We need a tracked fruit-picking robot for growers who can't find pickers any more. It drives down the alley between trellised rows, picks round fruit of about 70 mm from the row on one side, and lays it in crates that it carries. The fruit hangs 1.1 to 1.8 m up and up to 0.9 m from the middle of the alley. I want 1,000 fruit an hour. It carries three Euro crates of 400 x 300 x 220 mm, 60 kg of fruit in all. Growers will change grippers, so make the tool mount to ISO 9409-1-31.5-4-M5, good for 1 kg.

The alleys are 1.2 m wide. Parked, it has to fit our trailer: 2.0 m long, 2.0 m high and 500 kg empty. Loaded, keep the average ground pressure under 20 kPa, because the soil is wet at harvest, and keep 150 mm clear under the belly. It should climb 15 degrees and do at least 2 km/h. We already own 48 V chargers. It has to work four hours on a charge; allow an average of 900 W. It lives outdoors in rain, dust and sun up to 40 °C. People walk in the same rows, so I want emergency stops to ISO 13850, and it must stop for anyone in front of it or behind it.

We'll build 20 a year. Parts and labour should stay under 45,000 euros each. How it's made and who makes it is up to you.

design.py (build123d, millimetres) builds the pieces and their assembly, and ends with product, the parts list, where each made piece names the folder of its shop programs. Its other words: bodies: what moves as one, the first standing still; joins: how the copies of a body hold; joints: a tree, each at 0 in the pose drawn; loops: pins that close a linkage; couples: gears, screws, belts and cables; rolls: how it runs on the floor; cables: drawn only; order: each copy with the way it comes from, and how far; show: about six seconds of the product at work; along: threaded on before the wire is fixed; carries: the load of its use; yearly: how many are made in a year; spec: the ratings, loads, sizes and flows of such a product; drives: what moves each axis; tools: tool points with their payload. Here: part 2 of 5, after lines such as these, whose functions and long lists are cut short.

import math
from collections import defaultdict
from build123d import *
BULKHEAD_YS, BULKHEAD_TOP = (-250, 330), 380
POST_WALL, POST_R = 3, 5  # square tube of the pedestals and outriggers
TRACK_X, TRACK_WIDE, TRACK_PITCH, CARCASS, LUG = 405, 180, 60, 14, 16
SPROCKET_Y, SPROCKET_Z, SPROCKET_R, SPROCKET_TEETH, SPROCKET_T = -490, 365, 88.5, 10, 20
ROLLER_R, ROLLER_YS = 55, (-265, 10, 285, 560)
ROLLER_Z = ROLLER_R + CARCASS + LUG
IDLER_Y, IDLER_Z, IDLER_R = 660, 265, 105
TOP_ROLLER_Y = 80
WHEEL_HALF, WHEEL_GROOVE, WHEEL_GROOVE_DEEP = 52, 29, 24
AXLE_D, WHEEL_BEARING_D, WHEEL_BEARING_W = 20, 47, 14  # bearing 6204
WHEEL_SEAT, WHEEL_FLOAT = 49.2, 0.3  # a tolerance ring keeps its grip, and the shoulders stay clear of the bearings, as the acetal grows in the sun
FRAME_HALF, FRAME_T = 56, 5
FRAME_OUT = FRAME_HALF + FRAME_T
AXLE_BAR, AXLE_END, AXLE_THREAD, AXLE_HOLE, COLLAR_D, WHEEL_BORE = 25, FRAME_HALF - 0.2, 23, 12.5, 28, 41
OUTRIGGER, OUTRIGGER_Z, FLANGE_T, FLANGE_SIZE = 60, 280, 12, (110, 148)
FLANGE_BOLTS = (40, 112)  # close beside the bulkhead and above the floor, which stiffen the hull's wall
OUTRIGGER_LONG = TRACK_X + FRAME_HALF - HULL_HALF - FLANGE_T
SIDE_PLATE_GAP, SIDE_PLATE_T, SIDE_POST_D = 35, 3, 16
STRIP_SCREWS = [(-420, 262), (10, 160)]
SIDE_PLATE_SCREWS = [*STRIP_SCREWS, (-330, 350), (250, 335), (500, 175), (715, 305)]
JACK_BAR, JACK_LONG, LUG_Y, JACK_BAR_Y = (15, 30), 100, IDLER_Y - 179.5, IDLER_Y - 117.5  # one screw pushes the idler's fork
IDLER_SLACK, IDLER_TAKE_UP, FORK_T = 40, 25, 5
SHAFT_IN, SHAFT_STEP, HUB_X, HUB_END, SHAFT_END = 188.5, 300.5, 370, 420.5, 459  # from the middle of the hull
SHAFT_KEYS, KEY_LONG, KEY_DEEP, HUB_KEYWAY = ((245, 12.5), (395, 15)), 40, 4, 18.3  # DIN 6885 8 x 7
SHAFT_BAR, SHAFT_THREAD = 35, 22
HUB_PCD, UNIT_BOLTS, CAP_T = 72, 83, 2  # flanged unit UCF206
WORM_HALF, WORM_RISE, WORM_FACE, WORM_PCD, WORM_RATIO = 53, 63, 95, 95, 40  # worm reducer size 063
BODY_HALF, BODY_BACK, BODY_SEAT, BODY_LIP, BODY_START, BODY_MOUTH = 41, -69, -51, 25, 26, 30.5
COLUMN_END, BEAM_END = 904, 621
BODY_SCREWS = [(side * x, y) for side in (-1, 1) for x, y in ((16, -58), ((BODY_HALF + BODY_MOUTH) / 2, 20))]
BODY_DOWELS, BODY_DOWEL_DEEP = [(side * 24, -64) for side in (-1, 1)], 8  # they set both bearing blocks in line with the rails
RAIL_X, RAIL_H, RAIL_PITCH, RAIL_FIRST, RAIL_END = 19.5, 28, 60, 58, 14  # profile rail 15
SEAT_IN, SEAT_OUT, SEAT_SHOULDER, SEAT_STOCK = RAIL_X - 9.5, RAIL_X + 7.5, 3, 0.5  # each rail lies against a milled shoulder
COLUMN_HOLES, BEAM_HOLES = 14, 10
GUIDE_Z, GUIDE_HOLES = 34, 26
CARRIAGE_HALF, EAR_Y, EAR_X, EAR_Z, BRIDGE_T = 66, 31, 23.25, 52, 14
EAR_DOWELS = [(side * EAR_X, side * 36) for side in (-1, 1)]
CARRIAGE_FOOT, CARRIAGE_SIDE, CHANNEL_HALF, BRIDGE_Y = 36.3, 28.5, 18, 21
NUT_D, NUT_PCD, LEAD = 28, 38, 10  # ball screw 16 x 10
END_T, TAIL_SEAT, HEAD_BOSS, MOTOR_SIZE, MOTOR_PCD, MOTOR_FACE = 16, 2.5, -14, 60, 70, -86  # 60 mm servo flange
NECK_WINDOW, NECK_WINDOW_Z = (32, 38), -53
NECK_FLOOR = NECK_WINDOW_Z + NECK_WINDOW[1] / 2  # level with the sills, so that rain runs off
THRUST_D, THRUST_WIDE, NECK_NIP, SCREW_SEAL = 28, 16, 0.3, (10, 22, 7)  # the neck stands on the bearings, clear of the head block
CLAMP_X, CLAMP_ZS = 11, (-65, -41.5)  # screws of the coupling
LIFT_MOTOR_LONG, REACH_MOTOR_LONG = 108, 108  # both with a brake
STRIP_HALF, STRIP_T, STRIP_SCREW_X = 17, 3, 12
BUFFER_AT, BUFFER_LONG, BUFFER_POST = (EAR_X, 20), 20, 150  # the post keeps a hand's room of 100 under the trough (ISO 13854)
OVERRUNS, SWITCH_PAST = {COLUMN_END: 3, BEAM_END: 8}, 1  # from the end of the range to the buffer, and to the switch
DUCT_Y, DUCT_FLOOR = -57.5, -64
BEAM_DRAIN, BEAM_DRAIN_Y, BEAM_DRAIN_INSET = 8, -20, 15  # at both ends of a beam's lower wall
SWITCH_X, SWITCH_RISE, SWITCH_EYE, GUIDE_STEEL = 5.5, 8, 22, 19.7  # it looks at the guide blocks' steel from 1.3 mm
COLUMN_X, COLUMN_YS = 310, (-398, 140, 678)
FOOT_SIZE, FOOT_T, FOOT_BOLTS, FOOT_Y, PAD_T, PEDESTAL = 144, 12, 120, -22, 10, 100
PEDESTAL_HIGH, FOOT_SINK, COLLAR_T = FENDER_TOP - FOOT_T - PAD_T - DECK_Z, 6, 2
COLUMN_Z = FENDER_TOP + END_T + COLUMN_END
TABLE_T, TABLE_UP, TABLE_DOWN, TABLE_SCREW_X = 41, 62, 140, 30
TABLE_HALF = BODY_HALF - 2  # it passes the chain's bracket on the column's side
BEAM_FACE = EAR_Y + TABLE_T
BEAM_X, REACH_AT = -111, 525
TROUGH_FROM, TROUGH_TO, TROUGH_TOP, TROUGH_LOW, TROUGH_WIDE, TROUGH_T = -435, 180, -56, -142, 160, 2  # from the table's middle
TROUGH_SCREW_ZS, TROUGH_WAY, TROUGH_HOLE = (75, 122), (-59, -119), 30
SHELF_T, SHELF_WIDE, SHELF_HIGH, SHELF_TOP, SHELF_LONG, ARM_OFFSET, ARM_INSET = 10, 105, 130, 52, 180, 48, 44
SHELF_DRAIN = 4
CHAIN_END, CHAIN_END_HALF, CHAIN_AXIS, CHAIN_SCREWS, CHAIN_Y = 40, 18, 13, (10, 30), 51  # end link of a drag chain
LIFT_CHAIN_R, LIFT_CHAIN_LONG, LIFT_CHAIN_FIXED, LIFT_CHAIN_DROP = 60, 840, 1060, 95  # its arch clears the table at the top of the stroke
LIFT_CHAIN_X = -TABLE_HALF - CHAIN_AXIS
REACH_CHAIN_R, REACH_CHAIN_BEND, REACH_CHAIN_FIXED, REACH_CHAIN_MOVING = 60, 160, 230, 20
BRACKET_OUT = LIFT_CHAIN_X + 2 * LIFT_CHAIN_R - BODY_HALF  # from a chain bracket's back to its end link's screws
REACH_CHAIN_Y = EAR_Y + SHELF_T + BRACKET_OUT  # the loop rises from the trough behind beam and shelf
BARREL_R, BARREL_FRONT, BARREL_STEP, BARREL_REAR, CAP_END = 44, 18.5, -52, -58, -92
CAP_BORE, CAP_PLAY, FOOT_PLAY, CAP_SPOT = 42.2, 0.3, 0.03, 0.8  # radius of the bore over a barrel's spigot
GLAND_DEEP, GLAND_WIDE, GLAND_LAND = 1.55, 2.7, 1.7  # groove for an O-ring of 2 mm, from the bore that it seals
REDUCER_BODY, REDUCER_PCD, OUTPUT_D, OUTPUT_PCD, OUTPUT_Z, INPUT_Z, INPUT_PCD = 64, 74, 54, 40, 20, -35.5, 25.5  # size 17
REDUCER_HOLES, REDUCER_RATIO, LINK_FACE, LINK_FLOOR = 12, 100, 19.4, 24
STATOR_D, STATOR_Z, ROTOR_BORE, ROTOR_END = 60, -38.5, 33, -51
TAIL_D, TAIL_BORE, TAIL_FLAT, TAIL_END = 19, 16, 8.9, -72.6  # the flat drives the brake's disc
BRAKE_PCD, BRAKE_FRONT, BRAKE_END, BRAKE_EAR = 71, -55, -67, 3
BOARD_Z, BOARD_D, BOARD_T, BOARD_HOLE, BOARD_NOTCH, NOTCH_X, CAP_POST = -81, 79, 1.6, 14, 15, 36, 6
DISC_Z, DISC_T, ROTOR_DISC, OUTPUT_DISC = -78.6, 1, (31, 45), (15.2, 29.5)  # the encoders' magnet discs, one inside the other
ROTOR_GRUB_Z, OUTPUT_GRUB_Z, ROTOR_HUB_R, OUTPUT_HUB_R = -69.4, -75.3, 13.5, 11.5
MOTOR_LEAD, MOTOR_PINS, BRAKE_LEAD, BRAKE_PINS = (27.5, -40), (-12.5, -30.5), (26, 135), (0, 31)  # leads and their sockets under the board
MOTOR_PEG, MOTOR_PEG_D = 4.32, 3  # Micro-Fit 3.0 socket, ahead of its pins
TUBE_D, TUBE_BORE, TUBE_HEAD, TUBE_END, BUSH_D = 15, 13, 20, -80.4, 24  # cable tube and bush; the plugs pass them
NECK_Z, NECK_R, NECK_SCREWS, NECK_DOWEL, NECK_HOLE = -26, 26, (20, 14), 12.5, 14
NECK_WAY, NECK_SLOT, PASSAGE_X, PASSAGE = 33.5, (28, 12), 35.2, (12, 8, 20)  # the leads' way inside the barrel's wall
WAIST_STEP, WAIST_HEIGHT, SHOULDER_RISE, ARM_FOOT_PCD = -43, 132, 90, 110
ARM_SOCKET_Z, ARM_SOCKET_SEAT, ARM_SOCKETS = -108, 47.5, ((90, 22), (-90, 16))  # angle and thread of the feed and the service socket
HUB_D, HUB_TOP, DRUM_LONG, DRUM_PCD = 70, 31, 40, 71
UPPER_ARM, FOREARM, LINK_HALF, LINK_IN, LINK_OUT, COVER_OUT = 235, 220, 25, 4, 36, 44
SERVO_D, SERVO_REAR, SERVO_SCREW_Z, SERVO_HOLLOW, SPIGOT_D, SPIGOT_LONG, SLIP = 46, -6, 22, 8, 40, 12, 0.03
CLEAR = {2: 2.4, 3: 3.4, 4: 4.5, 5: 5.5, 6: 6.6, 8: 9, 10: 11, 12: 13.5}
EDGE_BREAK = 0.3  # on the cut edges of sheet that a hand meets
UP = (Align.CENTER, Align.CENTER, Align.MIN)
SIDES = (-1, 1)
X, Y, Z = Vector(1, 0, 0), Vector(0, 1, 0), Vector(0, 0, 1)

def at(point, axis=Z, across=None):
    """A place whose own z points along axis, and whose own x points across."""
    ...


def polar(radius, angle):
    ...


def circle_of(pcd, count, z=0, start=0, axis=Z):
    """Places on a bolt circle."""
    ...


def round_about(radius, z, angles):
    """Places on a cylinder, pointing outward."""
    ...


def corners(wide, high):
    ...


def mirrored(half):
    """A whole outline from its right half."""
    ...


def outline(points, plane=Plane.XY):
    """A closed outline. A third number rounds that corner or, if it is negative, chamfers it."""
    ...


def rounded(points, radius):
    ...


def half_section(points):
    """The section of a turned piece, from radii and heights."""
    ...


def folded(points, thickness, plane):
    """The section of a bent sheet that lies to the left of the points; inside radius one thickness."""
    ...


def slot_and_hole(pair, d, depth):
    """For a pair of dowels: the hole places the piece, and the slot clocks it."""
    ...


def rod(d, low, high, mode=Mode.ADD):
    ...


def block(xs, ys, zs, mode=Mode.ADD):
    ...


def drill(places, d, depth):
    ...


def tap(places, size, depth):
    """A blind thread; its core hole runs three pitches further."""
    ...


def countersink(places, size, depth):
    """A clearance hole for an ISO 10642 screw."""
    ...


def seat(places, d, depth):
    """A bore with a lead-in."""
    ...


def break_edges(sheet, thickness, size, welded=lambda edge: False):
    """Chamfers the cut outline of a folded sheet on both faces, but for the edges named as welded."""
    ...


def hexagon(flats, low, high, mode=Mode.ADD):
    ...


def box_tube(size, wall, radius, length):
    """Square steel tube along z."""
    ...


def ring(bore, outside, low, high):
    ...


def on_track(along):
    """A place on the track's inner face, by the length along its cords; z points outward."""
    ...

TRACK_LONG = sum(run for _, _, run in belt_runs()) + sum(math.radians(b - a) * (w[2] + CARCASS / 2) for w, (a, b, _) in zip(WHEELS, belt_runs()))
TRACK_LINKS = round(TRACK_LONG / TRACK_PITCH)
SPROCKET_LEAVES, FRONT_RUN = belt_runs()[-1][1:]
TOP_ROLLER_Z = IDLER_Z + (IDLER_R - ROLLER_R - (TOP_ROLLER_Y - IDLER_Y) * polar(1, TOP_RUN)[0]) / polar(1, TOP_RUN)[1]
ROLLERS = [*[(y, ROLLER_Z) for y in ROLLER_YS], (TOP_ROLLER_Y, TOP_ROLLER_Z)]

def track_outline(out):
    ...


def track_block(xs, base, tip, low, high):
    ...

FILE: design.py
def make_track():
    pitch, half = TRACK_LONG / TRACK_LINKS, TRACK_WIDE / 2
    windows = [on_track((TRACK_LONG - FRONT_RUN + k * pitch) % TRACK_LONG) for k in range(TRACK_LINKS)]
    bridges = [on_track((TRACK_LONG - FRONT_RUN + (k + 0.5) * pitch) % TRACK_LONG) for k in range(TRACK_LINKS)]
    long_lug = track_block((-half, 28), 25, 15, CARCASS - 3, CARCASS + LUG + 1)
    short_lug = track_block((42, half), 25, 15, CARCASS - 3, CARCASS + LUG + 1)
    horns = [track_block(xs, 24, 10, 3, -20) for xs in ((-26, -14), (14, 26))]
    with BuildPart() as track:
        extrude(track_outline(CARCASS), half, both=True)
        with Locations(*[place * Rot(0, 0, 180 * k) for k, place in enumerate(bridges)]):
            add([long_lug, short_lug])
        extrude(track_outline(CARCASS + LUG), half, both=True, mode=Mode.INTERSECT)
        extrude(track_outline(0), half, both=True, mode=Mode.SUBTRACT)
        with Locations(*windows):
            Box(SPROCKET_T + 6, 32, 2 * CARCASS + 4, mode=Mode.SUBTRACT)
        with Locations(*bridges):
            add(horns)
    return track.part


def frame_plate(front):
    """A side of the track frame, with an ear for each road roller."""
    ears = [p for y in ROLLER_YS[::-1] for p in ((y + 62, 140, 25), (y + 20, ROLLER_Z - 22, 16), (y - 20, ROLLER_Z - 22, 16), (y - 62, 140, 25))]
    back = [(TOP_ROLLER_Y + 30, TOP_ROLLER_Z + 26, 40), (IDLER_Y + 75, IDLER_Z + 58, 15), (IDLER_Y + 75, IDLER_Z - 35, 30)]
    windows = [[(-190, 175), (-190, 340), (20, 325), (20, 190)], [(60, 175), (60, 305), (270, 300), (270, 175)], [(382, 175), (382, 315), (462, 312), (462, 175)]]
    travel, middle = IDLER_TAKE_UP + IDLER_SLACK, (IDLER_TAKE_UP - IDLER_SLACK) / 2
    with BuildPart() as plate:
        with BuildSketch(Plane.YZ):
            add(outline([*front, *back, *ears[:-1]]))
            for window in windows:
                add(outline(rounded(window, 20)), mode=Mode.SUBTRACT)
            with Locations(*ROLLERS):
                Circle(AXLE_HOLE / 2, mode=Mode.SUBTRACT)
            with Locations((IDLER_Y + middle, IDLER_Z)):  # the idler and its fork slide here to tension the track
                SlotCenterToCenter(travel, AXLE_HOLE, mode=Mode.SUBTRACT)
            with Locations((JACK_BAR_Y + middle, IDLER_Z)):
                RectangleRounded(travel + JACK_BAR[0] + 2, JACK_BAR[1] + 1, 1, mode=Mode.SUBTRACT)
        extrude(amount=FRAME_T / 2, both=True)
    return plate.part


def make_inner_plate():
    with BuildPart() as plate:
        add(frame_plate([(-345, 200, 40), (-325, 378, 30)]))
        with BuildSketch(Plane.YZ):
            with Locations(*[(y, OUTRIGGER_Z) for y in BULKHEAD_YS]):
                RectangleRounded(OUTRIGGER + 0.4, OUTRIGGER + 0.4, POST_R)
        extrude(amount=FRAME_T, both=True, mode=Mode.SUBTRACT)
    return plate.part


def unit_bolts():
    return [(SPROCKET_Y + u, SPROCKET_Z + v) for u, v in corners(UNIT_BOLTS, UNIT_BOLTS)]


def make_outer_plate():
    front = [(SPROCKET_Y - 58, SPROCKET_Z - 56, 16), (SPROCKET_Y - 58, SPROCKET_Z + 58, 16), (SPROCKET_Y + 70, SPROCKET_Z + 58, 40)]
    with BuildPart() as plate:
        add(frame_plate(front))
        drill([at((FRAME_T / 2, SPROCKET_Y, SPROCKET_Z), X)], 46, FRAME_T)
        drill([at((FRAME_T / 2, y, z), X) for y, z in unit_bolts()], CLEAR[10], FRAME_T)
        drill([at((FRAME_T / 2, y, z), X) for y, z in SIDE_PLATE_SCREWS], 10, FRAME_T)  # the posts are plug-welded through these
    return plate.part


def make_side_plate_post():
    with BuildPart() as post:
        rod(SIDE_POST_D, 0, SIDE_PLATE_GAP)
        tap([(0, 0, SIDE_PLATE_GAP)], 8, 16)
    return post.part


def make_side_plate():
    edge = [(-555, 325), (-555, 405), (-520, 436), (-340, 430), (735, 378), (778, 335), (778, 225), (690, 112), (420, 98), (120, 116), (-462, 255)]
    with BuildPart() as plate:
        with BuildSketch(Plane.YZ):
            add(outline(rounded(edge, 25)))
            add(outline(rounded([(-500, 305), (-490, 418), (-375, 312)], 14)), mode=Mode.SUBTRACT)  # window to the bearing
            with Locations(*SIDE_PLATE_SCREWS):
                Circle(CLEAR[8] / 2, mode=Mode.SUBTRACT)
        extrude(amount=SIDE_PLATE_T / 2, both=True)
    return plate.part


def make_rubbing_strip():
    (y0, z0), (y1, z1) = STRIP_SCREWS
    with BuildPart() as strip:
        with BuildSketch(Plane.YZ):
            with Locations(Location((y0, z0), math.degrees(math.atan2(z1 - z0, y1 - y0))) * Pos(-35, 0)):
                RectangleRounded(600, 30, 6, align=(Align.MIN, Align.CENTER))
            with Locations(*STRIP_SCREWS):
                Circle(CLEAR[8] / 2, mode=Mode.SUBTRACT)
        extrude(amount=SIDE_PLATE_T / 2, both=True)
    return strip.part


def make_bearing_cap():
    with BuildPart() as cap:
        with BuildSketch():
            RectangleRounded(112, 112, 14)
            with Locations(*corners(UNIT_BOLTS, UNIT_BOLTS)):
                Circle(CLEAR[10] / 2, mode=Mode.SUBTRACT)
        extrude(amount=CAP_T)
    return cap.part


def make_outrigger():
    with BuildPart() as tube:
        add(box_tube(OUTRIGGER, POST_WALL, POST_R, OUTRIGGER_LONG))
        drill([at((0, -OUTRIGGER / 2, OUTRIGGER_LONG / 2), -Y)], 4, POST_WALL)  # vent
    return tube.part


def make_outrigger_flange():
    with BuildPart() as flange:
        with BuildSketch():
            RectangleRounded(*FLANGE_SIZE, 14)
        extrude(amount=FLANGE_T)
        drill([(u, v, FLANGE_T) for u, v in corners(*FLANGE_BOLTS)], 12, FLANGE_T)
    return flange.part


def make_tension_lug():
    """It joins the two plates of the frame, and is the nut of the jack screw."""
    with BuildPart() as lug:
        Box(2 * FRAME_HALF, *JACK_BAR)
        drill([at((0, JACK_BAR[0] / 2, 0), Y)], 12, JACK_BAR[0])
    return lug.part


def make_tension_bar():
    with BuildPart() as bar:
        Box(2 * FRAME_OUT, *JACK_BAR)
        tap([at((side * FRAME_OUT, 0, 0), side * X) for side in SIDES], 8, 18)
    return bar.part


def make_tension_link():
    """A leg of the idler's fork; its origin is the axle."""
    long = IDLER_Y - JACK_BAR_Y
    with BuildPart() as link:
        with BuildSketch():
            with Locations((-long / 2, 0)):
                SlotCenterToCenter(long, JACK_BAR[1] + 10)
            Circle(AXLE_HOLE / 2, mode=Mode.SUBTRACT)
            with Locations((-long, 0)):
                Circle(4.2, mode=Mode.SUBTRACT)
        extrude(amount=FORK_T)
    return link.part


def both_ends(half):
    return half_section([*half, *[(p[0], -p[1], *p[2:]) for p in half[::-1]]])


def wheel_section(radius):
    seat, shoulder, root = WHEEL_SEAT / 2, WHEEL_HALF - WHEEL_BEARING_W - WHEEL_FLOAT, radius - WHEEL_GROOVE_DEEP
    return both_ends([(root, WHEEL_GROOVE), (radius, WHEEL_GROOVE), (radius, WHEEL_HALF, -3), (seat, WHEEL_HALF, -0.5), (seat, shoulder), (WHEEL_BORE / 2, shoulder)])


def make_roller():
    with BuildPart() as roller:
        revolve(wheel_section(ROLLER_R), Axis.Z)
    return roller.part


def make_idler():
    with BuildPart() as idler:
        revolve(wheel_section(IDLER_R), Axis.Z)
        drill(circle_of(IDLER_R, 8, WHEEL_HALF), 25, 2 * WHEEL_HALF)
    return idler.part


def make_tolerance_ring():
    return ring(WHEEL_BEARING_D - 0.04, WHEEL_SEAT + 0.08, 0, WHEEL_BEARING_W)


def make_wheel_bearing_ring(outer):
    with BuildPart() as race:
        add(ring(28.7, WHEEL_BEARING_D, 0, WHEEL_BEARING_W) if outer else ring(AXLE_D, 28.6, 0, WHEEL_BEARING_W))
        with Locations((0, 0, WHEEL_BEARING_W / 2)):
            Torus((AXLE_D + WHEEL_BEARING_D) / 4, 3.95 if outer else 4, mode=Mode.ADD if outer else Mode.SUBTRACT)
    return race.part


def axle_section():
    shoulder, seat = WHEEL_HALF - WHEEL_BEARING_W, AXLE_D / 2 + 0.005  # k6
    return both_ends([(AXLE_BAR / 2, shoulder, -0.3), (seat, shoulder), (seat, AXLE_END, -0.5), (0, AXLE_END)])


def make_axle():
    with BuildPart() as axle:
        revolve(axle_section(), Axis.Z)
        tap([at((0, 0, side * AXLE_END), side * Z) for side in SIDES], 12, AXLE_THREAD)
    return axle.part


def collar_section():
    long = FRAME_HALF - WHEEL_HALF
    return half_section([(AXLE_D / 2 + 0.1, 0), (COLLAR_D / 2, 0), (COLLAR_D / 2, long, -0.3), (AXLE_D / 2 + 0.1, long, -0.3)])


def make_axle_collar():
    with BuildPart() as collar:
        revolve(collar_section(), Axis.Z)
    return collar.part


def make_sprocket():
    with BuildPart() as sprocket:
        with BuildSketch() as face:
            Circle(SPROCKET_R)
            with PolarLocations(0, SPROCKET_TEETH):
                add(outline([(SPROCKET_R - 3, -13.5), (SPROCKET_R + 17, -6, 4), (SPROCKET_R + 17, 6, 4), (SPROCKET_R - 3, 13.5)]))
            fillet([v for v in face.vertices() if abs(Vector(v).length - SPROCKET_R) < 0.01 and abs(v.Y) > 0.01], 5)
            Circle(25.15, mode=Mode.SUBTRACT)
            with PolarLocations(64, SPROCKET_TEETH):
                Circle(13, mode=Mode.SUBTRACT)
        extrude(amount=SPROCKET_T / 2, both=True)
        drill(circle_of(HUB_PCD, 6, SPROCKET_T / 2), CLEAR[8], SPROCKET_T)
    return sprocket.part


def hub_section():
    """Its origin is the middle of the sprocket."""
    low, seat, high = HUB_X - TRACK_X, -SPROCKET_T / 2, HUB_END - TRACK_X
    return half_section([(15, low, -0.5), (25, low, -1), (25, seat - 12, 1), (45, seat - 12, -1), (45, seat, -0.5), (25, seat), (25, high, -1), (15, high, -0.5)])


def make_sprocket_hub():
    with BuildPart() as hub:
        revolve(hub_section(), Axis.Z)
        block((0, HUB_KEYWAY), (-4, 4), (HUB_X - TRACK_X, HUB_END - TRACK_X), Mode.SUBTRACT)
        drill(circle_of(HUB_PCD, 6, -SPROCKET_T / 2), 8, 12)
    return hub.part


def drive_shaft_section():
    return half_section([(0, SHAFT_IN), (12.49, SHAFT_IN, -1), (12.49, SHAFT_STEP), (SHAFT_BAR / 2, SHAFT_STEP, -0.5), (SHAFT_BAR / 2, HUB_X, -0.5), (14.99, HUB_X), (14.99, SHAFT_END, -1), (0, SHAFT_END)])


def keyway(z, radius):
    with BuildSketch(Plane((radius - KEY_DEEP, 0, z), x_dir=Z, z_dir=X)) as slot:
        SlotOverall(KEY_LONG, 8)
    return slot.sketch


def make_drive_shaft():
    with BuildPart() as shaft:
        revolve(drive_shaft_section(), Axis.Z)
        for z, radius in SHAFT_KEYS:
            extrude(keyway(z, radius), KEY_DEEP, mode=Mode.SUBTRACT)
        tap([at((0, 0, SHAFT_IN), -Z)], 10, SHAFT_THREAD)
    return shaft.part


def make_key():
    with BuildPart() as key:
        with BuildSketch():
            SlotOverall(KEY_LONG, 8)
        extrude(amount=7)
    return key.part


def make_unit_housing():
    with BuildPart() as housing:
        with BuildSketch():
            RectangleRounded(108, 108, 12.5)
        extrude(amount=14)
        with Locations((0, 0, 14)):
            Cone(39.5, 36.8, 17, align=UP)
        drill([(u, v, 14) for u, v in corners(UNIT_BOLTS, UNIT_BOLTS)], 12, 14)
        Hole(19.9)
        rod(62, 0, 8.5, Mode.SUBTRACT)
        rod(56, 27.5, 31, Mode.SUBTRACT)
    return housing.part


GRUB_SCREWS = dict(z=35.2, angles=(90, 210))


def make_unit_ring():
    with BuildPart() as inner:
        add(ring(30, 39.7, 2.1, 40.2))
        drill(round_about(20, **GRUB_SCREWS), 6, 7)
    return inner.part


# The worm reducer's origin is the middle of its hollow shaft; x points to the motor.
def make_worm_housing():
    with BuildPart() as housing:
        extrude(outline(rounded([(-72, -72), (72, -72), (72, 102), (-72, 102)], 16)), WORM_HALF - 6, both=True)
        rod(110, -WORM_HALF, WORM_HALF)
        rod(80, -WORM_HALF - 3, WORM_HALF + 3)
        with Locations(at((70, WORM_RISE, 0), X)):
            Cylinder(34, WORM_FACE - 80, align=UP)
        block((WORM_FACE - 12, WORM_FACE), (WORM_RISE - 42, WORM_RISE + 42), (-42, 42))
        Hole(20.05)
        rod(96, -15.1, 15.1, Mode.SUBTRACT)
        drill([at((WORM_FACE, WORM_RISE, 0), X)], 30.1, 150)
        drill([at((WORM_FACE, WORM_RISE, 0), X)], 70.05, 4)
        drill(traction_screws(WORM_FACE), 6, 12)
        drill(worm_threads(), 8, 16)
    return housing.part


def worm_threads():
    return [place for side in SIDES for place in circle_of(WORM_PCD, 4, side * WORM_HALF, 45, side * Z)]


def traction_screws(x):
    return [at((x, WORM_RISE + u, v), X) for u, v in (polar(45, 45 + 90 * k) for k in range(4))]


def make_worm_wheel():
    with BuildPart() as shaft:
        rod(40, -WORM_HALF - 3, WORM_HALF + 3)
        rod(95, -15, 15)
        Hole(12.5)
        block((0, 15.8), (-4, 4), (-60, 60), Mode.SUBTRACT)
    return shaft.part


def make_worm():
    """Its origin is the motor's face; z points to the motor."""
    with BuildPart() as worm:
        rod(30, -149, -5)
        drill([(0, 0, -5)], 19, 32)
        block((0, 12.3), (-3, 3), (-37, -5), Mode.SUBTRACT)
    return worm.part


def servo_motor(size, pcd, hole, spigot, length, shaft):
    """A servo motor's case: its face on z = 0, the shaft below, the socket toward -y."""
    with BuildPart() as case:
        extrude(outline(rounded(corners(size, size), -0.06 * size)), 8)
        extrude(outline(rounded(corners(size, size), -0.3 * size)), length)
        chamfer(case.edges().group_by(Axis.Z)[-1], 2)
        with BuildSketch(Plane.XY.offset(length - 24)):  # the seam of the encoder's cap
            Rectangle(size, size)
            add(outline(rounded(corners(size - 1.6, size - 1.6), -0.3 * size)), mode=Mode.SUBTRACT)
        extrude(amount=1, mode=Mode.SUBTRACT)
        rod(spigot, -3, 0)
        block((-9, 9), (-size / 2 - 16, -size / 2), (14, 38))
        drill(circle_of(pcd, 4, 8, 45), hole, 8)
        drill([at((0, 0, -3), -Z)], shaft + 0.1, 20)
        rod(size / 2 + 1, 11.9, 48.1, Mode.SUBTRACT)
    return case.part


def make_traction_motor():
    return servo_motor(80, 90, CLEAR[6], 70, 180, 19)


def make_traction_motor_shaft():
    with BuildPart() as shaft:
        rod(19, -35, 12)
        rod(40, 12, 48)
        block((0, 12), (-3, 3), (-32, -8))
    return shaft.part


# ---------------------------------------------------------------- screw axes: lift and reach


def body_section(stock=0):
    """As it is milled, or with so much stock on the rails' seats."""
    wall, seat, top = BODY_HALF - 3, BODY_SEAT + stock, BODY_SEAT + SEAT_SHOULDER
    half = [(BODY_HALF, BODY_BACK, 4), (BODY_HALF, -53), (BODY_HALF - 1, -52), (BODY_HALF, -51), (BODY_HALF, BODY_LIP, 1.5), (BODY_MOUTH, BODY_LIP, 1), (BODY_MOUTH, 15, 1), (wall, 12, 2)]
    half += [(wall, BODY_SEAT - 1, 1), (SEAT_OUT + 4, BODY_SEAT - 1), (SEAT_OUT + 3, top), (SEAT_OUT - stock, top), (SEAT_OUT - stock, seat), (SEAT_IN, seat), (SEAT_IN, DUCT_FLOOR, 1)]
    with BuildSketch() as section:
        add(outline(mirrored(half)))
        with Locations(*[(side * 33, -60.5) for side in SIDES]):
            RectangleRounded(9, 10, 2, mode=Mode.SUBTRACT)
    return section.sketch


def rail_holes(count):
    return [RAIL_FIRST + k * RAIL_PITCH for k in range(count)]


def carriage_limits(end):
    """The first and the last place of the carriage's middle; a lift's lower buffer stands on a post."""
    margin = BUFFER_LONG + CARRIAGE_HALF + OVERRUNS[end]
    return BODY_START + margin, end - BUFFER_POST * (end == COLUMN_END) - margin


def switch_places(end):
    """Each switch trips between the end of the range and the buffer."""
    ahead = GUIDE_Z + GUIDE_STEEL + SWITCH_PAST
    return [at((SWITCH_X, DUCT_FLOOR, z + side * ahead - SWITCH_EYE), Y, Z) for side, z in zip(SIDES, carriage_limits(end))]


def axis_body(end, holes):
    with BuildPart() as body:
        extrude(Plane.XY.offset(BODY_START) * body_section(), end - BODY_START)
        tap([at((side * RAIL_X, BODY_SEAT, z), Y) for side in SIDES for z in rail_holes(holes)], 4, 9)
        tap([at((x, y, z), way) for x, y in BODY_SCREWS for z, way in ((BODY_START, -Z), (end, Z))], 5, 16)
        drill([at((x, y, z), way) for x, y in BODY_DOWELS for z, way in ((BODY_START, -Z), (end, Z))], 4 + SLIP, BODY_DOWEL_DEEP + 1)
        drill([place * Rot(180, 0, 0) * Pos(0, 0, DUCT_FLOOR - BODY_BACK) for place in switch_places(end)], 3, DUCT_FLOOR - BODY_BACK)
    return body.part


def chain_bracket_screws(x):
    """In the column's frame; its -x is the robot's +x."""
    return [at((-x, 18, COLUMN_Z - LIFT_CHAIN_FIXED - v), -X) for v in CHAIN_SCREWS]


def chain_screws(end, z=0):
    return [end * Pos(u, 0, z) for u in CHAIN_SCREWS]


def chain_side_screws(end, out=0):
    return [end * at((u, CHAIN_END_HALF + out, CHAIN_AXIS), Y) for u in CHAIN_SCREWS]


# The seats of the drag chains' end links: in the frames of the column, the lift's carriage, the trough and the reach carriage
LIFT_FIXED_END = at((CHAIN_AXIS - LIFT_CHAIN_X - 2 * LIFT_CHAIN_R, CHAIN_Y, COLUMN_Z - LIFT_CHAIN_FIXED), -X, -Z)
LIFT_MOVING_END = at((TABLE_HALF, CHAIN_Y, LIFT_CHAIN_DROP), X, -Z)
REACH_FIXED_END = at((REACH_CHAIN_FIXED - COLUMN_X, REACH_CHAIN_Y - BODY_BACK, TROUGH_LOW + TROUGH_T), Z, -X)
REACH_MOVING_END = at((-TROUGH_LOW - TROUGH_T - 2 * CHAIN_AXIS - 2 * REACH_CHAIN_R, REACH_CHAIN_Y, REACH_CHAIN_MOVING), X, -Z)
# The reach chain's moving end hangs under a bracket like the column's, on the back of the shelf
SHELF_BRACKET = REACH_MOVING_END * at((-BODY_HALF - BRACKET_OUT, CHAIN_Y - CHAIN_END_HALF, COLUMN_Z - LIFT_CHAIN_FIXED), Y, -Z).inverse()


def make_column():
    with BuildPart() as column:
        add(axis_body(COLUMN_END, COLUMN_HOLES))
        drill(chain_bracket_screws(BODY_HALF), 5, BODY_HALF - BODY_MOUTH)
    return column.part


def make_beam():
    with BuildPart() as beam:
        add(axis_body(BEAM_END, BEAM_HOLES))
        drill([at((x, BODY_BACK, COLUMN_X - BEAM_X + z), -Y) for x, z in corners(2 * RAIL_X, 2 * TABLE_SCREW_X)], 6, BODY_SEAT - BODY_BACK)
        drill([at((0, BODY_BACK, COLUMN_X - BEAM_X + side * TABLE_SCREW_X), -Y) for side in SIDES], 5 + SLIP, DUCT_FLOOR - BODY_BACK)
        drill([at((BODY_HALF, BEAM_DRAIN_Y, z), X) for z in (BODY_START + BEAM_DRAIN_INSET, BEAM_END - BEAM_DRAIN_INSET)], BEAM_DRAIN, BODY_HALF - BODY_MOUTH)
    return beam.part


def plate_outline(z=0):
    top = MOTOR_SIZE / 2
    return outline(mirrored([(BODY_HALF, BODY_BACK, 4), (BODY_HALF, top, 3), (STRIP_HALF + 5, top), (STRIP_HALF + 5, BODY_LIP - STRIP_T, 4.5)]), Plane.XY.offset(z))


def flange_outline(z=0):
    return outline(rounded(corners(MOTOR_SIZE, MOTOR_SIZE), -3.6), Plane.XY.offset(z))

def end_plate(low):
    """The plate that closes a body's end and carries the cover strip."""
    with BuildPart() as plate:
        extrude(plate_outline(low), END_T)
        drill([(x, y, low + END_T) for x, y in BODY_SCREWS], CLEAR[5], END_T)
        drill([(x, y, low + END_T) for x, y in BODY_DOWELS], 3.98, END_T)
        drill([(0, DUCT_Y, low + END_T)], 14, END_T)
        tap([at((side * STRIP_SCREW_X, BODY_LIP - STRIP_T, low + END_T / 2), Y) for side in SIDES], 3, 6)
    return plate.part


def make_head_block():
    with BuildPart() as head:
        add(end_plate(BODY_START - END_T))
        extrude(flange_outline(HEAD_BOSS), BODY_START - END_T - HEAD_BOSS)
        Hole(12)
        seat([at((0, 0, HEAD_BOSS), -Z)], THRUST_D, -HEAD_BOSS)  # seat of the bearing pair 7001, H7
        tap(circle_of(MOTOR_PCD, 4, HEAD_BOSS, 45, -Z), 5, 14)
        tap([(*BUFFER_AT, BODY_START)], 5, 9)
        drill(circle_of(NUT_PCD, 4, BODY_START, 45), 10, 5.5)  # room for the heads of the nut's screws, as the buffer gives
    return head.part


def make_end_block():
    with BuildPart() as end:
        add(end_plate(0))
        Hole(11)
        seat([Pos(0, 0, END_T)], 25.99, END_T - TAIL_SEAT)  # bearing 6000, M7; the screw floats in it
        tap([at((*BUFFER_AT, 0), -Z)], 5, 9)
    return end.part


def neck_window():
    """A key reaches both of the coupling's screws through it."""
    return outline(rounded([(u, NECK_WINDOW_Z + v) for u, v in corners(*NECK_WINDOW)], 8.5), Plane.XZ)


def make_motor_neck():
    """Its screws clamp the bearings' outer rings; the gap to the head block is filled with flange sealant."""
    foot = at((0, 0, HEAD_BOSS - NECK_NIP), Z)
    with BuildPart() as neck:
        extrude(flange_outline(MOTOR_FACE), HEAD_BOSS - NECK_NIP - MOTOR_FACE)
        Hole(10.5)
        drill([foot], THRUST_D + 0.02, THRUST_WIDE + HEAD_BOSS - NECK_NIP)
        drill([foot], 24, 3)
        drill([at((0, 0, MOTOR_FACE), -Z)], 40, NECK_FLOOR - MOTOR_FACE)
        seat([at((0, 0, MOTOR_FACE), -Z)], 50.02, 4)  # the motor's spigot
        seat([at((0, 0, NECK_FLOOR), -Z)], SCREW_SEAL[1], SCREW_SEAL[2])
        extrude(neck_window(), MOTOR_SIZE / 2, both=True, mode=Mode.SUBTRACT)
        drill(circle_of(MOTOR_PCD, 4, HEAD_BOSS, 45), CLEAR[5], HEAD_BOSS - MOTOR_FACE)
    return neck.part


def make_screw_seal():
    """Drawn free: its lips are spread by the screw's end."""
    lip, case, wide = SCREW_SEAL[0] / 2 - 0.3, SCREW_SEAL[1] / 2 + 0.04, SCREW_SEAL[2]
    with BuildPart() as seal:
        revolve(half_section([(lip + 0.1, 0), (case, 0), (case, wide, -0.5), (case - 1.5, wide), (case - 1.5, 1.8), (lip + 2.8, 1.8), (lip + 2.8, 6), (lip + 1, 6), (lip, 4.8), (lip + 1.2, 1.5)]), Axis.Z)
    return seal.part


GUIDE_TOP = BODY_SEAT + RAIL_H
CARRIAGE_FLOOR = GUIDE_TOP + 4
GUIDES = corners(2 * RAIL_X, 2 * GUIDE_Z)


def guide_screws():
    spots = [(x + u, z + v) for x, z in GUIDES for u, v in corners(GUIDE_HOLES, GUIDE_HOLES)]
    return [at((x, CARRIAGE_FLOOR, z), Y) for x, z in spots]


def ear_dowels(y, way=Y):
    return [at((x, y, z), way) for x, z in EAR_DOWELS]


def table_dowels(y):
    return [at((side * TABLE_SCREW_X, y, 0), Y) for side in SIDES]


def carriage_channel():
    """Room for the ball nut, open at the far end."""
    return outline(mirrored([(CHANNEL_HALF, CARRIAGE_HALF + 20, 8.5), (CHANNEL_HALF, BRIDGE_T - CARRIAGE_HALF, 8.5)]), Plane.XZ.offset(-CARRIAGE_FLOOR))


def make_carriage():
    half = [(CARRIAGE_FOOT, GUIDE_TOP), (CARRIAGE_FOOT, CARRIAGE_FLOOR), (CARRIAGE_SIDE, CARRIAGE_FLOOR), (CARRIAGE_SIDE, EAR_Y), (CHANNEL_HALF, EAR_Y), (CHANNEL_HALF, BRIDGE_Y)]
    with BuildPart() as carriage:
        extrude(outline(mirrored(half)), CARRIAGE_HALF, both=True)
        extrude(carriage_channel(), EAR_Y - CARRIAGE_FLOOR, dir=Y, mode=Mode.SUBTRACT)
        seat([at((0, 0, -CARRIAGE_HALF), -Z)], NUT_D + 0.02, 2 * BRIDGE_T)
        drill(circle_of(NUT_PCD, 4, -CARRIAGE_HALF, 45, -Z), 5, 2 * BRIDGE_T)
        drill(guide_screws(), CLEAR[4], 4)
        tap([at((x, EAR_Y, z), Y) for x, z in corners(2 * EAR_X, 2 * EAR_Z)], 5, 15)
        drill(ear_dowels(EAR_Y), 4.98, 8)
    return carriage.part


def cover_strip(end):
    low, high = BODY_START - END_T + 1, end + END_T - 1
    with BuildPart() as strip:
        block((-STRIP_HALF, STRIP_HALF), (BODY_LIP - STRIP_T, BODY_LIP), (low, high))
        drill(strip_screws(end), CLEAR[3], STRIP_T)
    return strip.part


def strip_screws(end):
    return [at((side * STRIP_SCREW_X, BODY_LIP, z), Y) for side in SIDES for z in (BODY_START - END_T / 2, end + END_T / 2)]


def make_column_strip():
    return cover_strip(COLUMN_END)


def make_beam_strip():
    return cover_strip(BEAM_END)


def pad_dowels():
    return [Pos(side * FOOT_BOLTS / 2, FOOT_Y, FOOT_T) for side in SIDES]


def make_column_foot():
    """In the column's frame, below its end block: z = 0 is the upper face."""
    with BuildPart() as foot:
        with BuildSketch():
            with Locations((0, FOOT_Y)):
                RectangleRounded(FOOT_SIZE, FOOT_SIZE, 6)
        extrude(amount=FOOT_T)
        drill([(x, y, FOOT_T) for x, y in BODY_SCREWS], CLEAR[5], FOOT_T)
        drill([(x, y, FOOT_T) for x, y in BODY_SCREWS], 10, FOOT_SINK)
        drill([(x, y, FOOT_T) for x, y in BODY_DOWELS], 4 + SLIP, FOOT_T)
        drill([(0, DUCT_Y, FOOT_T)], 14, FOOT_T)
        drill([(u, FOOT_Y + v, FOOT_T) for u, v in corners(FOOT_BOLTS, FOOT_BOLTS)], CLEAR[8], FOOT_T)
        slot_and_hole(pad_dowels(), 6, FOOT_T)
    return foot.part


def make_foot_collar():
    """Rubber flashing over the gap between a column's foot and the fender."""
    with BuildPart() as collar:
        with BuildSketch():
            RectangleRounded(FOOT_SIZE + 18, FOOT_SIZE + 18, 12)
            RectangleRounded(FOOT_SIZE - 8, FOOT_SIZE - 8, 4, mode=Mode.SUBTRACT)
        extrude(amount=COLLAR_T)
    return collar.part


def table_outlines():
    """Its edge and two windows, in the lift carriage's frame, whose z points down."""
    face = Plane.XZ.offset(-EAR_Y)
    windows = [outline(rounded([(u, z + v) for u, v in corners(wide, high)], 9), face) for z, wide, high in ((0, 36, 76), (98, 40, 62))]
    return outline(rounded(mirrored([(TABLE_HALF, -TABLE_UP), (TABLE_HALF, TABLE_DOWN)]), 4), face), *windows


def make_lift_table():
    edge, *windows = table_outlines()
    with BuildPart() as table:
        extrude(edge, TABLE_T, dir=Y)
        for window in windows:
            extrude(window, TABLE_T, dir=Y, mode=Mode.SUBTRACT)
        ears = [at((x, BEAM_FACE, z), Y) for x, z in corners(2 * EAR_X, 2 * EAR_Z)]
        drill(ears, CLEAR[5], TABLE_T)
        drill(ears, 10, TABLE_T - 12)
        beam = [at((x, EAR_Y, z), -Y) for x, z in corners(2 * TABLE_SCREW_X, 2 * RAIL_X)]
        drill(beam, CLEAR[6], TABLE_T)
        drill(beam, 11, TABLE_T - 12)
        drill(ear_dowels(EAR_Y, -Y), 5 + SLIP, 9)
        drill(table_dowels(BEAM_FACE), 4.98, 7)
        tap([at((side * TABLE_SCREW_X, BEAM_FACE, z), Y) for side in SIDES for z in TROUGH_SCREW_ZS], 5, 11)
        tap(chain_screws(LIFT_MOVING_END), 4, 8.5)
    return table.part


TROUGH_BUSH = at((TROUGH_WAY[0], TROUGH_T, TROUGH_WAY[1]), Y)  # the cables come in here from the lift's chain


def make_chain_trough(broken=EDGE_BREAK):
    """Its origin lies on the table's face, level with the beam's screw."""
    gap = 2 * TROUGH_T + 1.5
    with BuildPart() as trough:
        line = [(0, TROUGH_TOP), (0, TROUGH_LOW), (TROUGH_WIDE, TROUGH_LOW), (TROUGH_WIDE, TROUGH_LOW + 25)]
        extrude(folded(line, TROUGH_T, Plane.YZ.offset(TROUGH_FROM + gap)), TROUGH_TO - TROUGH_FROM - gap, dir=X)
        line = [(TROUGH_FROM, TROUGH_TOP), (TROUGH_FROM, TROUGH_LOW), (TROUGH_FROM + 2 * gap, TROUGH_LOW)]
        extrude(folded(line, TROUGH_T, Plane.XZ.offset(-gap)), TROUGH_WIDE - 2 * gap, dir=Y)
        break_edges(trough, TROUGH_T, broken)
        drill([at((side * TABLE_SCREW_X, 0, -z), -Y) for side in SIDES for z in TROUGH_SCREW_ZS], CLEAR[5], TROUGH_T)
        drill([TROUGH_BUSH], TROUGH_HOLE, TROUGH_T)
        drill(chain_screws(REACH_FIXED_END), CLEAR[4], TROUGH_T)
    return trough.part


ARM_AT = Vector(-SHELF_TOP, EAR_Y + SHELF_T - ARM_INSET, ARM_OFFSET)  # in the reach carriage's frame, whose x points down


def bracket_section():
    """Stock angle 40 x 40 x 3, in the column's frame."""
    return outline([(-BODY_HALF - u, CHAIN_Y - CHAIN_END_HALF - v) for u, v in ((0, 0), (40, 0), (40, 3), (3, 3), (3, 40), (0, 40))])


def make_chain_bracket():
    with BuildPart() as angle:
        extrude(Pos(0, 0, COLUMN_Z - LIFT_CHAIN_FIXED) * bracket_section(), -CHAIN_END)
        drill(chain_bracket_screws(BODY_HALF + 3), CLEAR[5], 3)
        drill(chain_side_screws(LIFT_FIXED_END, 3), CLEAR[4], 3)
    return angle.part


def shelf_section():
    """Heavy angle, in the reach carriage's frame."""
    legs = [(0, 0), (SHELF_HIGH, 0), (SHELF_HIGH, SHELF_T), (SHELF_T, SHELF_T), (SHELF_T, SHELF_WIDE), (0, SHELF_WIDE)]
    return outline([(u - SHELF_TOP, EAR_Y + SHELF_T - v) for u, v in legs])


def shelf_dowels():
    return [at(ARM_AT, -X, Z) * place for place in foot_dowels(0)]


def make_arm_shelf():
    back = EAR_Y + SHELF_T
    with BuildPart() as shelf:
        extrude(Pos(0, 0, -CARRIAGE_HALF) * shelf_section(), SHELF_LONG)
        drill([at((x, back, z), Y) for x, z in corners(2 * EAR_X, 2 * EAR_Z)], CLEAR[5], SHELF_T)
        drill([SHELF_BRACKET * place for place in chain_bracket_screws(BODY_HALF)], 5, SHELF_T)
        slot_and_hole(ear_dowels(back), 5, SHELF_T)
        drill([at(ARM_AT, -X, Z) * place for place in circle_of(ARM_FOOT_PCD, 4, 0, 45)], 5, SHELF_T)
        slot_and_hole(shelf_dowels(), 5, SHELF_T)
        drill([at(ARM_AT, -X)], SHELF_DRAIN, SHELF_T)
    return shelf.part


def make_chain_end():
    """It lies on z = 0, and the chain goes on along x."""
    with BuildPart() as link:
        block((0, CHAIN_END), (-CHAIN_END_HALF, CHAIN_END_HALF), (0, 2 * CHAIN_AXIS - 2))
        block((0, CHAIN_END - 4), (5 - CHAIN_END_HALF, CHAIN_END_HALF - 5), (3, 2 * CHAIN_AXIS), Mode.SUBTRACT)
        block((0, CHAIN_END), (-12, 12), (5, 2 * CHAIN_AXIS - 5), Mode.SUBTRACT)
        drill(chain_side_screws(Pos()), 4, 5)
        drill(chain_screws(Pos(), 3), CLEAR[4], 3)
    return link.part


def rail_section(play):
    w, n, h = 7.5 + play, 5.5 + play, 15
    return outline(mirrored([(w, -play), (w, 0.45 * h), (n, 0.58 * h), (n, 0.68 * h), (w, 0.8 * h), (w, h + play, -0.75)]), Plane.YZ)


def make_rail(holes):
    """Along x, with its first hole at the origin."""
    with BuildPart() as rail:
        extrude(Pos(-RAIL_END, 0, 0) * rail_section(0), (holes - 1) * RAIL_PITCH + 2 * RAIL_END, dir=X)
        with Locations(*[(k * RAIL_PITCH, 0, 15) for k in range(holes)]):
            CounterBoreHole(2.25, 3.75, 5.3)
    return rail.part


def make_guide_block():
    with BuildPart() as guide:
        block((-GUIDE_STEEL, GUIDE_STEEL), (-17, 17), (4.3, RAIL_H))
        block((-30.7, 30.7), (-16.5, 16.5), (4.3, RAIL_H - 1.2))  # end caps
        extrude(rail_section(0.05), 31, both=True, mode=Mode.SUBTRACT)
        drill([(u, v, RAIL_H) for u, v in corners(GUIDE_HOLES, GUIDE_HOLES)], 4, 5)
    return guide.part


def make_ball_screw(end):
    seat = end + 2
    with BuildPart() as screw:
        revolve(half_section([(0, -49), (5, -49, -0.5), (5, -26.5), (6, -26.5, -0.5), (6, 0), (8, 0, -0.5), (8, seat, -0.8), (5, seat), (5, seat + 9), (4.8, seat + 9), (4.8, seat + 10.1), (5, seat + 10.1), (5, seat + 12, -0.5), (0, seat + 12)]), Axis.Z)
    return screw.part


def make_ball_nut():
    with BuildPart() as nut:
        rod(48, -10, 0)
        Box(48, 40, 20, mode=Mode.INTERSECT)
        rod(NUT_D, 0, 47)
        chamfer(nut.edges().sort_by(Axis.Z)[-1], 0.8)
        drill(circle_of(NUT_PCD, 4, 0, 45) + circle_of(NUT_PCD, 2), CLEAR[5], 10)
        Hole(8.05)
    return nut.part


def make_bearing_nut():
    with BuildPart() as nut:
        hexagon(17, -10, -3)
        rod(17, -3, 0)
        Hole(6)
    return nut.part


def make_coupling():
    with BuildPart() as coupling:
        revolve(half_section([(7, -71), (16, -71, -0.8), (16, -59), (14, -59), (14, -48), (16, -48), (16, -35, -0.8), (5, -35), (5, -52), (7, -52)]), Axis.Z)
        drill([at((CLAMP_X, -16, z), -Y) for z in CLAMP_ZS], 5.5, 12)
    return coupling.part


def make_lift_motor():
    return servo_motor(MOTOR_SIZE, MOTOR_PCD, CLEAR[5], 50, LIFT_MOTOR_LONG, 14)


def make_reach_motor():
    return servo_motor(MOTOR_SIZE, MOTOR_PCD, CLEAR[5], 50, REACH_MOTOR_LONG, 14)


def make_motor_shaft():
    with BuildPart() as shaft:
        rod(14, -30, 12)
        rod(MOTOR_SIZE / 2, 12, 48)
        chamfer(shaft.edges().sort_by(Axis.Z)[0], 0.5)
    return shaft.part


def make_buffer():
    with BuildPart() as buffer:
        rod(11, 0, BUFFER_LONG)
        rod(5, -7, 0)
    return buffer.part


def make_limit_switch():
    with BuildPart() as switch:
        block((-4, 4), (-4, 4), (0, 6))
        block((4, SWITCH_EYE + 4), (-4, 4), (0, 8))
        Hole(CLEAR[3] / 2)
    return switch.part


def make_circlip():
    with BuildPart() as clip:
        add(ring(9.6, 13.4, 0, 1))
        block((-1.2, 1.2), (-8, 0), (0, 1), Mode.SUBTRACT)
    return clip.part


# ---------------------------------------------------------------- waist, shoulder and elbow

BRAKE_POSTS = dict(pcd=BRAKE_PCD, count=3, start=60, axis=-Z)
WAIST_SCREWS = dict(z=-52.5, angles=(30, 120, 210, 330))
HUB_SCREWS = dict(z=25.2, angles=(45, 135, 225, 315))
SPIGOT_SCREWS = range(0, 360, 60)
SPIGOTS = {"Joint barrel": (BARREL_STEP, CAP_BORE - CAP_PLAY), "Waist barrel": (WAIST_STEP, CAP_BORE - FOOT_PLAY)}  # step and radius


def flange_screws(z):
    return circle_of(REDUCER_PCD, REDUCER_HOLES, z, 15)


def output_screws(z):
    return circle_of(OUTPUT_PCD, REDUCER_HOLES, z)


def neck_screws(x):
    return [at((x, y, NECK_Z + z), X) for y, z in corners(*NECK_SCREWS)]


def neck_dowel(x):
    return at((x, 0, NECK_Z + NECK_DOWEL), X)


def drum_dowels(z):
    return circle_of(DRUM_PCD, 2, z, 60)


def foot_dowels(z):
    return circle_of(ARM_FOOT_PCD, 2, z)


def ring_groove(step):
    """Where the O-ring's groove in a barrel's spigot begins and ends."""
    return step - GLAND_LAND, step - GLAND_LAND - GLAND_WIDE


def barrel_section(step, spigot):
    seat, stator, root, (near, far) = REDUCER_BODY / 2 + 0.01, STATOR_D / 2 + 0.025, CAP_BORE - GLAND_DEEP, ring_groove(step)
    outside = [(42.15, BARREL_FRONT, -0.3), (BARREL_R, BARREL_FRONT, -0.4), (BARREL_R, step, -0.3), (spigot, step)]
    outside += [(spigot, near), (root, near), (root, far), (spigot, far), (spigot, BARREL_REAR, -0.5)]
    inside = [(stator, BARREL_REAR, -0.5), (stator, STATOR_Z), (28.9, STATOR_Z), (28.9, -29.5), (seat, -29.5), (seat, 0, -0.5), (42.15, 0)]
    return half_section(outside + inside)


def barrel(name):
    with BuildPart() as housing:
        revolve(barrel_section(*SPIGOTS[name]), Axis.Z)
        tap(flange_screws(0), 3, 6.5)
        tap(circle_of(z=BARREL_REAR, **BRAKE_POSTS), 3, 5)
    return housing.part


def neck_way():
    """The leads' way into the barrel's wall; the neck covers it, and is set on with flange sealant."""
    with BuildSketch(Plane((NECK_WAY, 0, NECK_Z + NECK_HOLE / 2), x_dir=-Z, z_dir=X)) as slot:
        SlotOverall(*NECK_SLOT, align=(Align.MIN, Align.CENTER))
    return slot.sketch


def neck_passage():
    """From there they go on under the O-ring, into the cap."""
    with BuildSketch(Plane((PASSAGE_X, 0, BARREL_REAR), x_dir=Y, z_dir=Z)) as slot:
        SlotOverall(*PASSAGE[:2])
    return slot.sketch


def make_joint_barrel():
    with BuildPart() as housing:
        add(barrel("Joint barrel"))
        tap(neck_screws(BARREL_R), 4, 8.5)
        drill([neck_dowel(BARREL_R)], 4.98, 6)
        extrude(neck_way(), BARREL_R - NECK_WAY, mode=Mode.SUBTRACT)
        extrude(neck_passage(), PASSAGE[2], mode=Mode.SUBTRACT)
    return housing.part


def make_waist_barrel():
    with BuildPart() as housing:
        add(barrel("Waist barrel"))
        tap(round_about(CAP_BORE - FOOT_PLAY, **WAIST_SCREWS), 3, 6)
    return housing.part


def rotor_shaft_section():
    rotor, tail = ROTOR_BORE / 2 - 0.015, TAIL_D / 2 - 0.015
    outside = [(18.5, INPUT_Z + 3, -0.3), (18.5, STATOR_Z + 2), (rotor, STATOR_Z + 2), (rotor, ROTOR_END, -0.3), (tail, ROTOR_END), (tail, TAIL_END, -0.3)]
    return half_section([*outside, (TAIL_BORE / 2, TAIL_END, -0.3), (TAIL_BORE / 2, INPUT_Z, -0.3), (16.01, INPUT_Z), (16.01, INPUT_Z + 3, -0.3)])


def make_rotor_shaft():
    with BuildPart() as shaft:
        revolve(rotor_shaft_section(), Axis.Z)
        block((TAIL_FLAT, TAIL_D), (-TAIL_D, TAIL_D), (TAIL_END, BRAKE_FRONT), Mode.SUBTRACT)
        drill(circle_of(INPUT_PCD, 6, INPUT_Z), CLEAR[3], INPUT_Z - ROTOR_END)
    return shaft.part


def cable_tube_section():
    """It turns with the joint's output, and carries that angle back to the board."""
    bore, seat, shank, top = TUBE_BORE / 2, TUBE_D / 2 + 0.02, TUBE_D / 2 - 0.1, LINK_FLOOR + 1.5
    return half_section([(bore, top), (TUBE_HEAD / 2, top), (TUBE_HEAD / 2, LINK_FLOOR), (seat, LINK_FLOOR), (seat, OUTPUT_Z), (shank, OUTPUT_Z - 1), (shank, TUBE_END, -0.3), (bore, TUBE_END)])


def make_cable_tube():
    with BuildPart() as tube:
        revolve(cable_tube_section(), Axis.Z)
    return tube.part


def rotor_hub_section():
    """A cup on the rotor's tail, whose rim carries the outer magnet disc."""
    bore, (inner, outer), front = TAIL_D / 2, (d / 2 for d in ROTOR_DISC), BRAKE_END - 0.2
    outside = [(ROTOR_HUB_R, front, -0.3), (ROTOR_HUB_R, TAIL_END + 1), (inner + 1.5, TAIL_END + 1), (inner + 1.5, DISC_Z + 1), (outer, DISC_Z + 1), (outer, DISC_Z)]
    return half_section([(bore, front, -0.3), *outside, (inner, DISC_Z), (inner, TAIL_END), (bore, TAIL_END)])


def make_rotor_hub():
    with BuildPart() as hub:
        revolve(rotor_hub_section(), Axis.Z)
        drill(round_about(ROTOR_HUB_R, ROTOR_GRUB_Z, [0]), 3, 5)
        drill(round_about(ROTOR_DISC[0] / 2 + 1.5, OUTPUT_GRUB_Z, [0]), CLEAR[3], 2)  # for the key of the inner hub's screw
    return hub.part


def output_hub_section():
    bore, outer, front = TUBE_D / 2 - 0.1 + SLIP / 2, OUTPUT_DISC[1] / 2, TAIL_END - 0.4
    return half_section([(bore, front, -0.3), (OUTPUT_HUB_R, front, -0.3), (OUTPUT_HUB_R, DISC_Z + 1), (outer, DISC_Z + 1), (outer, DISC_Z), (bore, DISC_Z)])


def make_output_hub():
    with BuildPart() as hub:
        revolve(output_hub_section(), Axis.Z)
        drill(round_about(OUTPUT_HUB_R, OUTPUT_GRUB_Z, [0]), 3, 5)
    return hub.part


def make_joint_board():
    """Its parts face the cap; the two angle sensors and the sockets of motor and brake are on its underside."""
    with BuildPart() as board:
        with BuildSketch():
            Circle(BOARD_D / 2)
            Circle(BOARD_HOLE / 2, mode=Mode.SUBTRACT)
            with Locations((NOTCH_X, 0)):
                Circle(BOARD_NOTCH / 2, mode=Mode.SUBTRACT)
            with PolarLocations(BRAKE_PCD / 2, 3, 60):
                Circle(1.6, mode=Mode.SUBTRACT)
            with Locations((MOTOR_PINS[0] + MOTOR_PEG, -MOTOR_PINS[1])):
                Circle(MOTOR_PEG_D / 2, mode=Mode.SUBTRACT)
        extrude(amount=BOARD_T)
    return board.part


def make_joint_cap():
    seat, rim = BOARD_Z - BOARD_T - CAP_POST, BARREL_STEP - 0.2
    with BuildPart() as cap:
        revolve(half_section([(BARREL_R, rim), (BARREL_R, CAP_END, 7), (0, CAP_END), (0, CAP_END + 2), (CAP_BORE, CAP_END + 2, 5), (CAP_BORE, rim, -0.5)]), Axis.Z)
        with Locations(*circle_of(z=seat, **BRAKE_POSTS)):
            Cylinder(4.5, seat - CAP_END - 1.5, align=UP)
        drill(circle_of(z=CAP_END, **BRAKE_POSTS), CLEAR[3], seat - CAP_END)
        drill(circle_of(z=CAP_END, **BRAKE_POSTS), 6.2, CAP_SPOT)
    return cap.part


def arm_foot_section():
    low = -WAIST_HEIGHT
    outside = [(BARREL_R + 1, WAIST_STEP - 0.2, -0.5), (BARREL_R + 1, -60), (50, -90), (50, low + 8), (60, low + 8, -0.5), (60, low, -0.5)]
    inside = [(42, low, -0.5), (42, -78), (40.5, -70), (40.5, BARREL_REAR), (CAP_BORE, BARREL_REAR), (CAP_BORE, WAIST_STEP - 0.2, -0.5)]
    return half_section(outside + inside)


def make_arm_foot():
    with BuildPart() as foot:
        revolve(arm_foot_section(), Axis.Z)
        drill(circle_of(ARM_FOOT_PCD, 4, 8 - WAIST_HEIGHT, 45), CLEAR[5], 8)
        countersink(round_about(BARREL_R + 1, **WAIST_SCREWS), 3, 4)
        drill(foot_dowels(8 - WAIST_HEIGHT), 4.98, 8)
        for angle, thread in ARM_SOCKETS:
            drill(round_about(50, ARM_SOCKET_Z, [angle]), thread + 8, 50 - ARM_SOCKET_SEAT)
            drill(round_about(50, ARM_SOCKET_Z, [angle]), thread, 12)
    return foot.part


def output_seat():
    """The inner corner points of a face that sits on a reducer's output, with its pilot and the cable tube's hole."""
    return [(TUBE_D / 2, LINK_FLOOR), (TUBE_D / 2, OUTPUT_Z), (OUTPUT_D / 2 + 0.02, OUTPUT_Z), (OUTPUT_D / 2 + 0.02, LINK_FACE)]


def waist_hub_section():
    return half_section([*output_seat(), (HUB_D / 2, LINK_FACE, -0.3), (HUB_D / 2, HUB_TOP, -0.8), (24, HUB_TOP, -0.3), (24, LINK_FLOOR)])


def make_waist_hub():
    with BuildPart() as hub:
        revolve(waist_hub_section(), Axis.Z)
        drill(output_screws(LINK_FLOOR), CLEAR[3], LINK_FLOOR - OUTPUT_Z)
        drill(round_about(HUB_D / 2, **HUB_SCREWS), 4, HUB_D / 2 - 23)
    return hub.part


SADDLE_FLOOR = BARREL_R + 5
TURRET_SADDLE = at((-NECK_Z, 0, SHOULDER_RISE), X, -Z)  # the shoulder barrel's place on the turret


def turret_section():
    floor, crown = SHOULDER_RISE - SADDLE_FLOOR, SHOULDER_RISE - BARREL_R
    return half_section([(HUB_D / 2 + 0.02, LINK_FACE, -0.5), (BARREL_R, LINK_FACE, -0.5), (BARREL_R, 33), (NECK_R, crown - 0.5), (NECK_R, crown + 9), (NECK_HOLE / 2, crown + 9), (NECK_HOLE / 2, floor), (17, floor), (17, HUB_TOP), (HUB_D / 2 + 0.02, HUB_TOP)])


def make_turret():
    with BuildPart() as turret:
        revolve(turret_section(), Axis.Z)
        with Locations(TURRET_SADDLE):
            Cylinder(BARREL_R, 200, mode=Mode.SUBTRACT)
        drill([TURRET_SADDLE * place for place in neck_screws(SADDLE_FLOOR)], CLEAR[4], 10)
        drill([TURRET_SADDLE * neck_dowel(SADDLE_FLOOR)], 5 + SLIP, 10)
        countersink(round_about(BARREL_R, **HUB_SCREWS), 4, 10)
    return turret.part


DRUM_TOP = LINK_FACE + DRUM_LONG


def drum_section():
    return half_section([*output_seat(), (BARREL_R, LINK_FACE, -0.5), (BARREL_R, DRUM_TOP, -0.5), (30, DRUM_TOP, -0.5), (30, LINK_FLOOR)])


def make_shoulder_drum():
    with BuildPart() as drum:
        revolve(drum_section(), Axis.Z)
        drill(output_screws(LINK_FLOOR), CLEAR[3], LINK_FLOOR - OUTPUT_Z)
        tap(circle_of(DRUM_PCD, 6, DRUM_TOP, 30), 4, 9)
        drill(drum_dowels(DRUM_TOP), 3.98, 6)
    return drum.part


def link_outline(inset, z):
    """The upper arm's outline: two round ends and a waist."""
    with BuildSketch(Plane.XY.offset(z)) as sketch:
        with Locations((0, 0), (UPPER_ARM, 0)):
            Circle(BARREL_R - inset)
        Rectangle(UPPER_ARM, 2 * (LINK_HALF - inset), align=(Align.MIN, Align.CENTER))
        fillet([v for v in sketch.vertices() if abs(abs(v.Y) - LINK_HALF + inset) < 0.01], 30 + inset)
    return sketch.sketch


def link_pocket():
    return outline(rounded([(UPPER_ARM / 2 + u, v) for u, v in corners(UPPER_ARM - 120, 2 * LINK_HALF - 12)], 8.5), Plane.XY.offset(LINK_IN + 4))
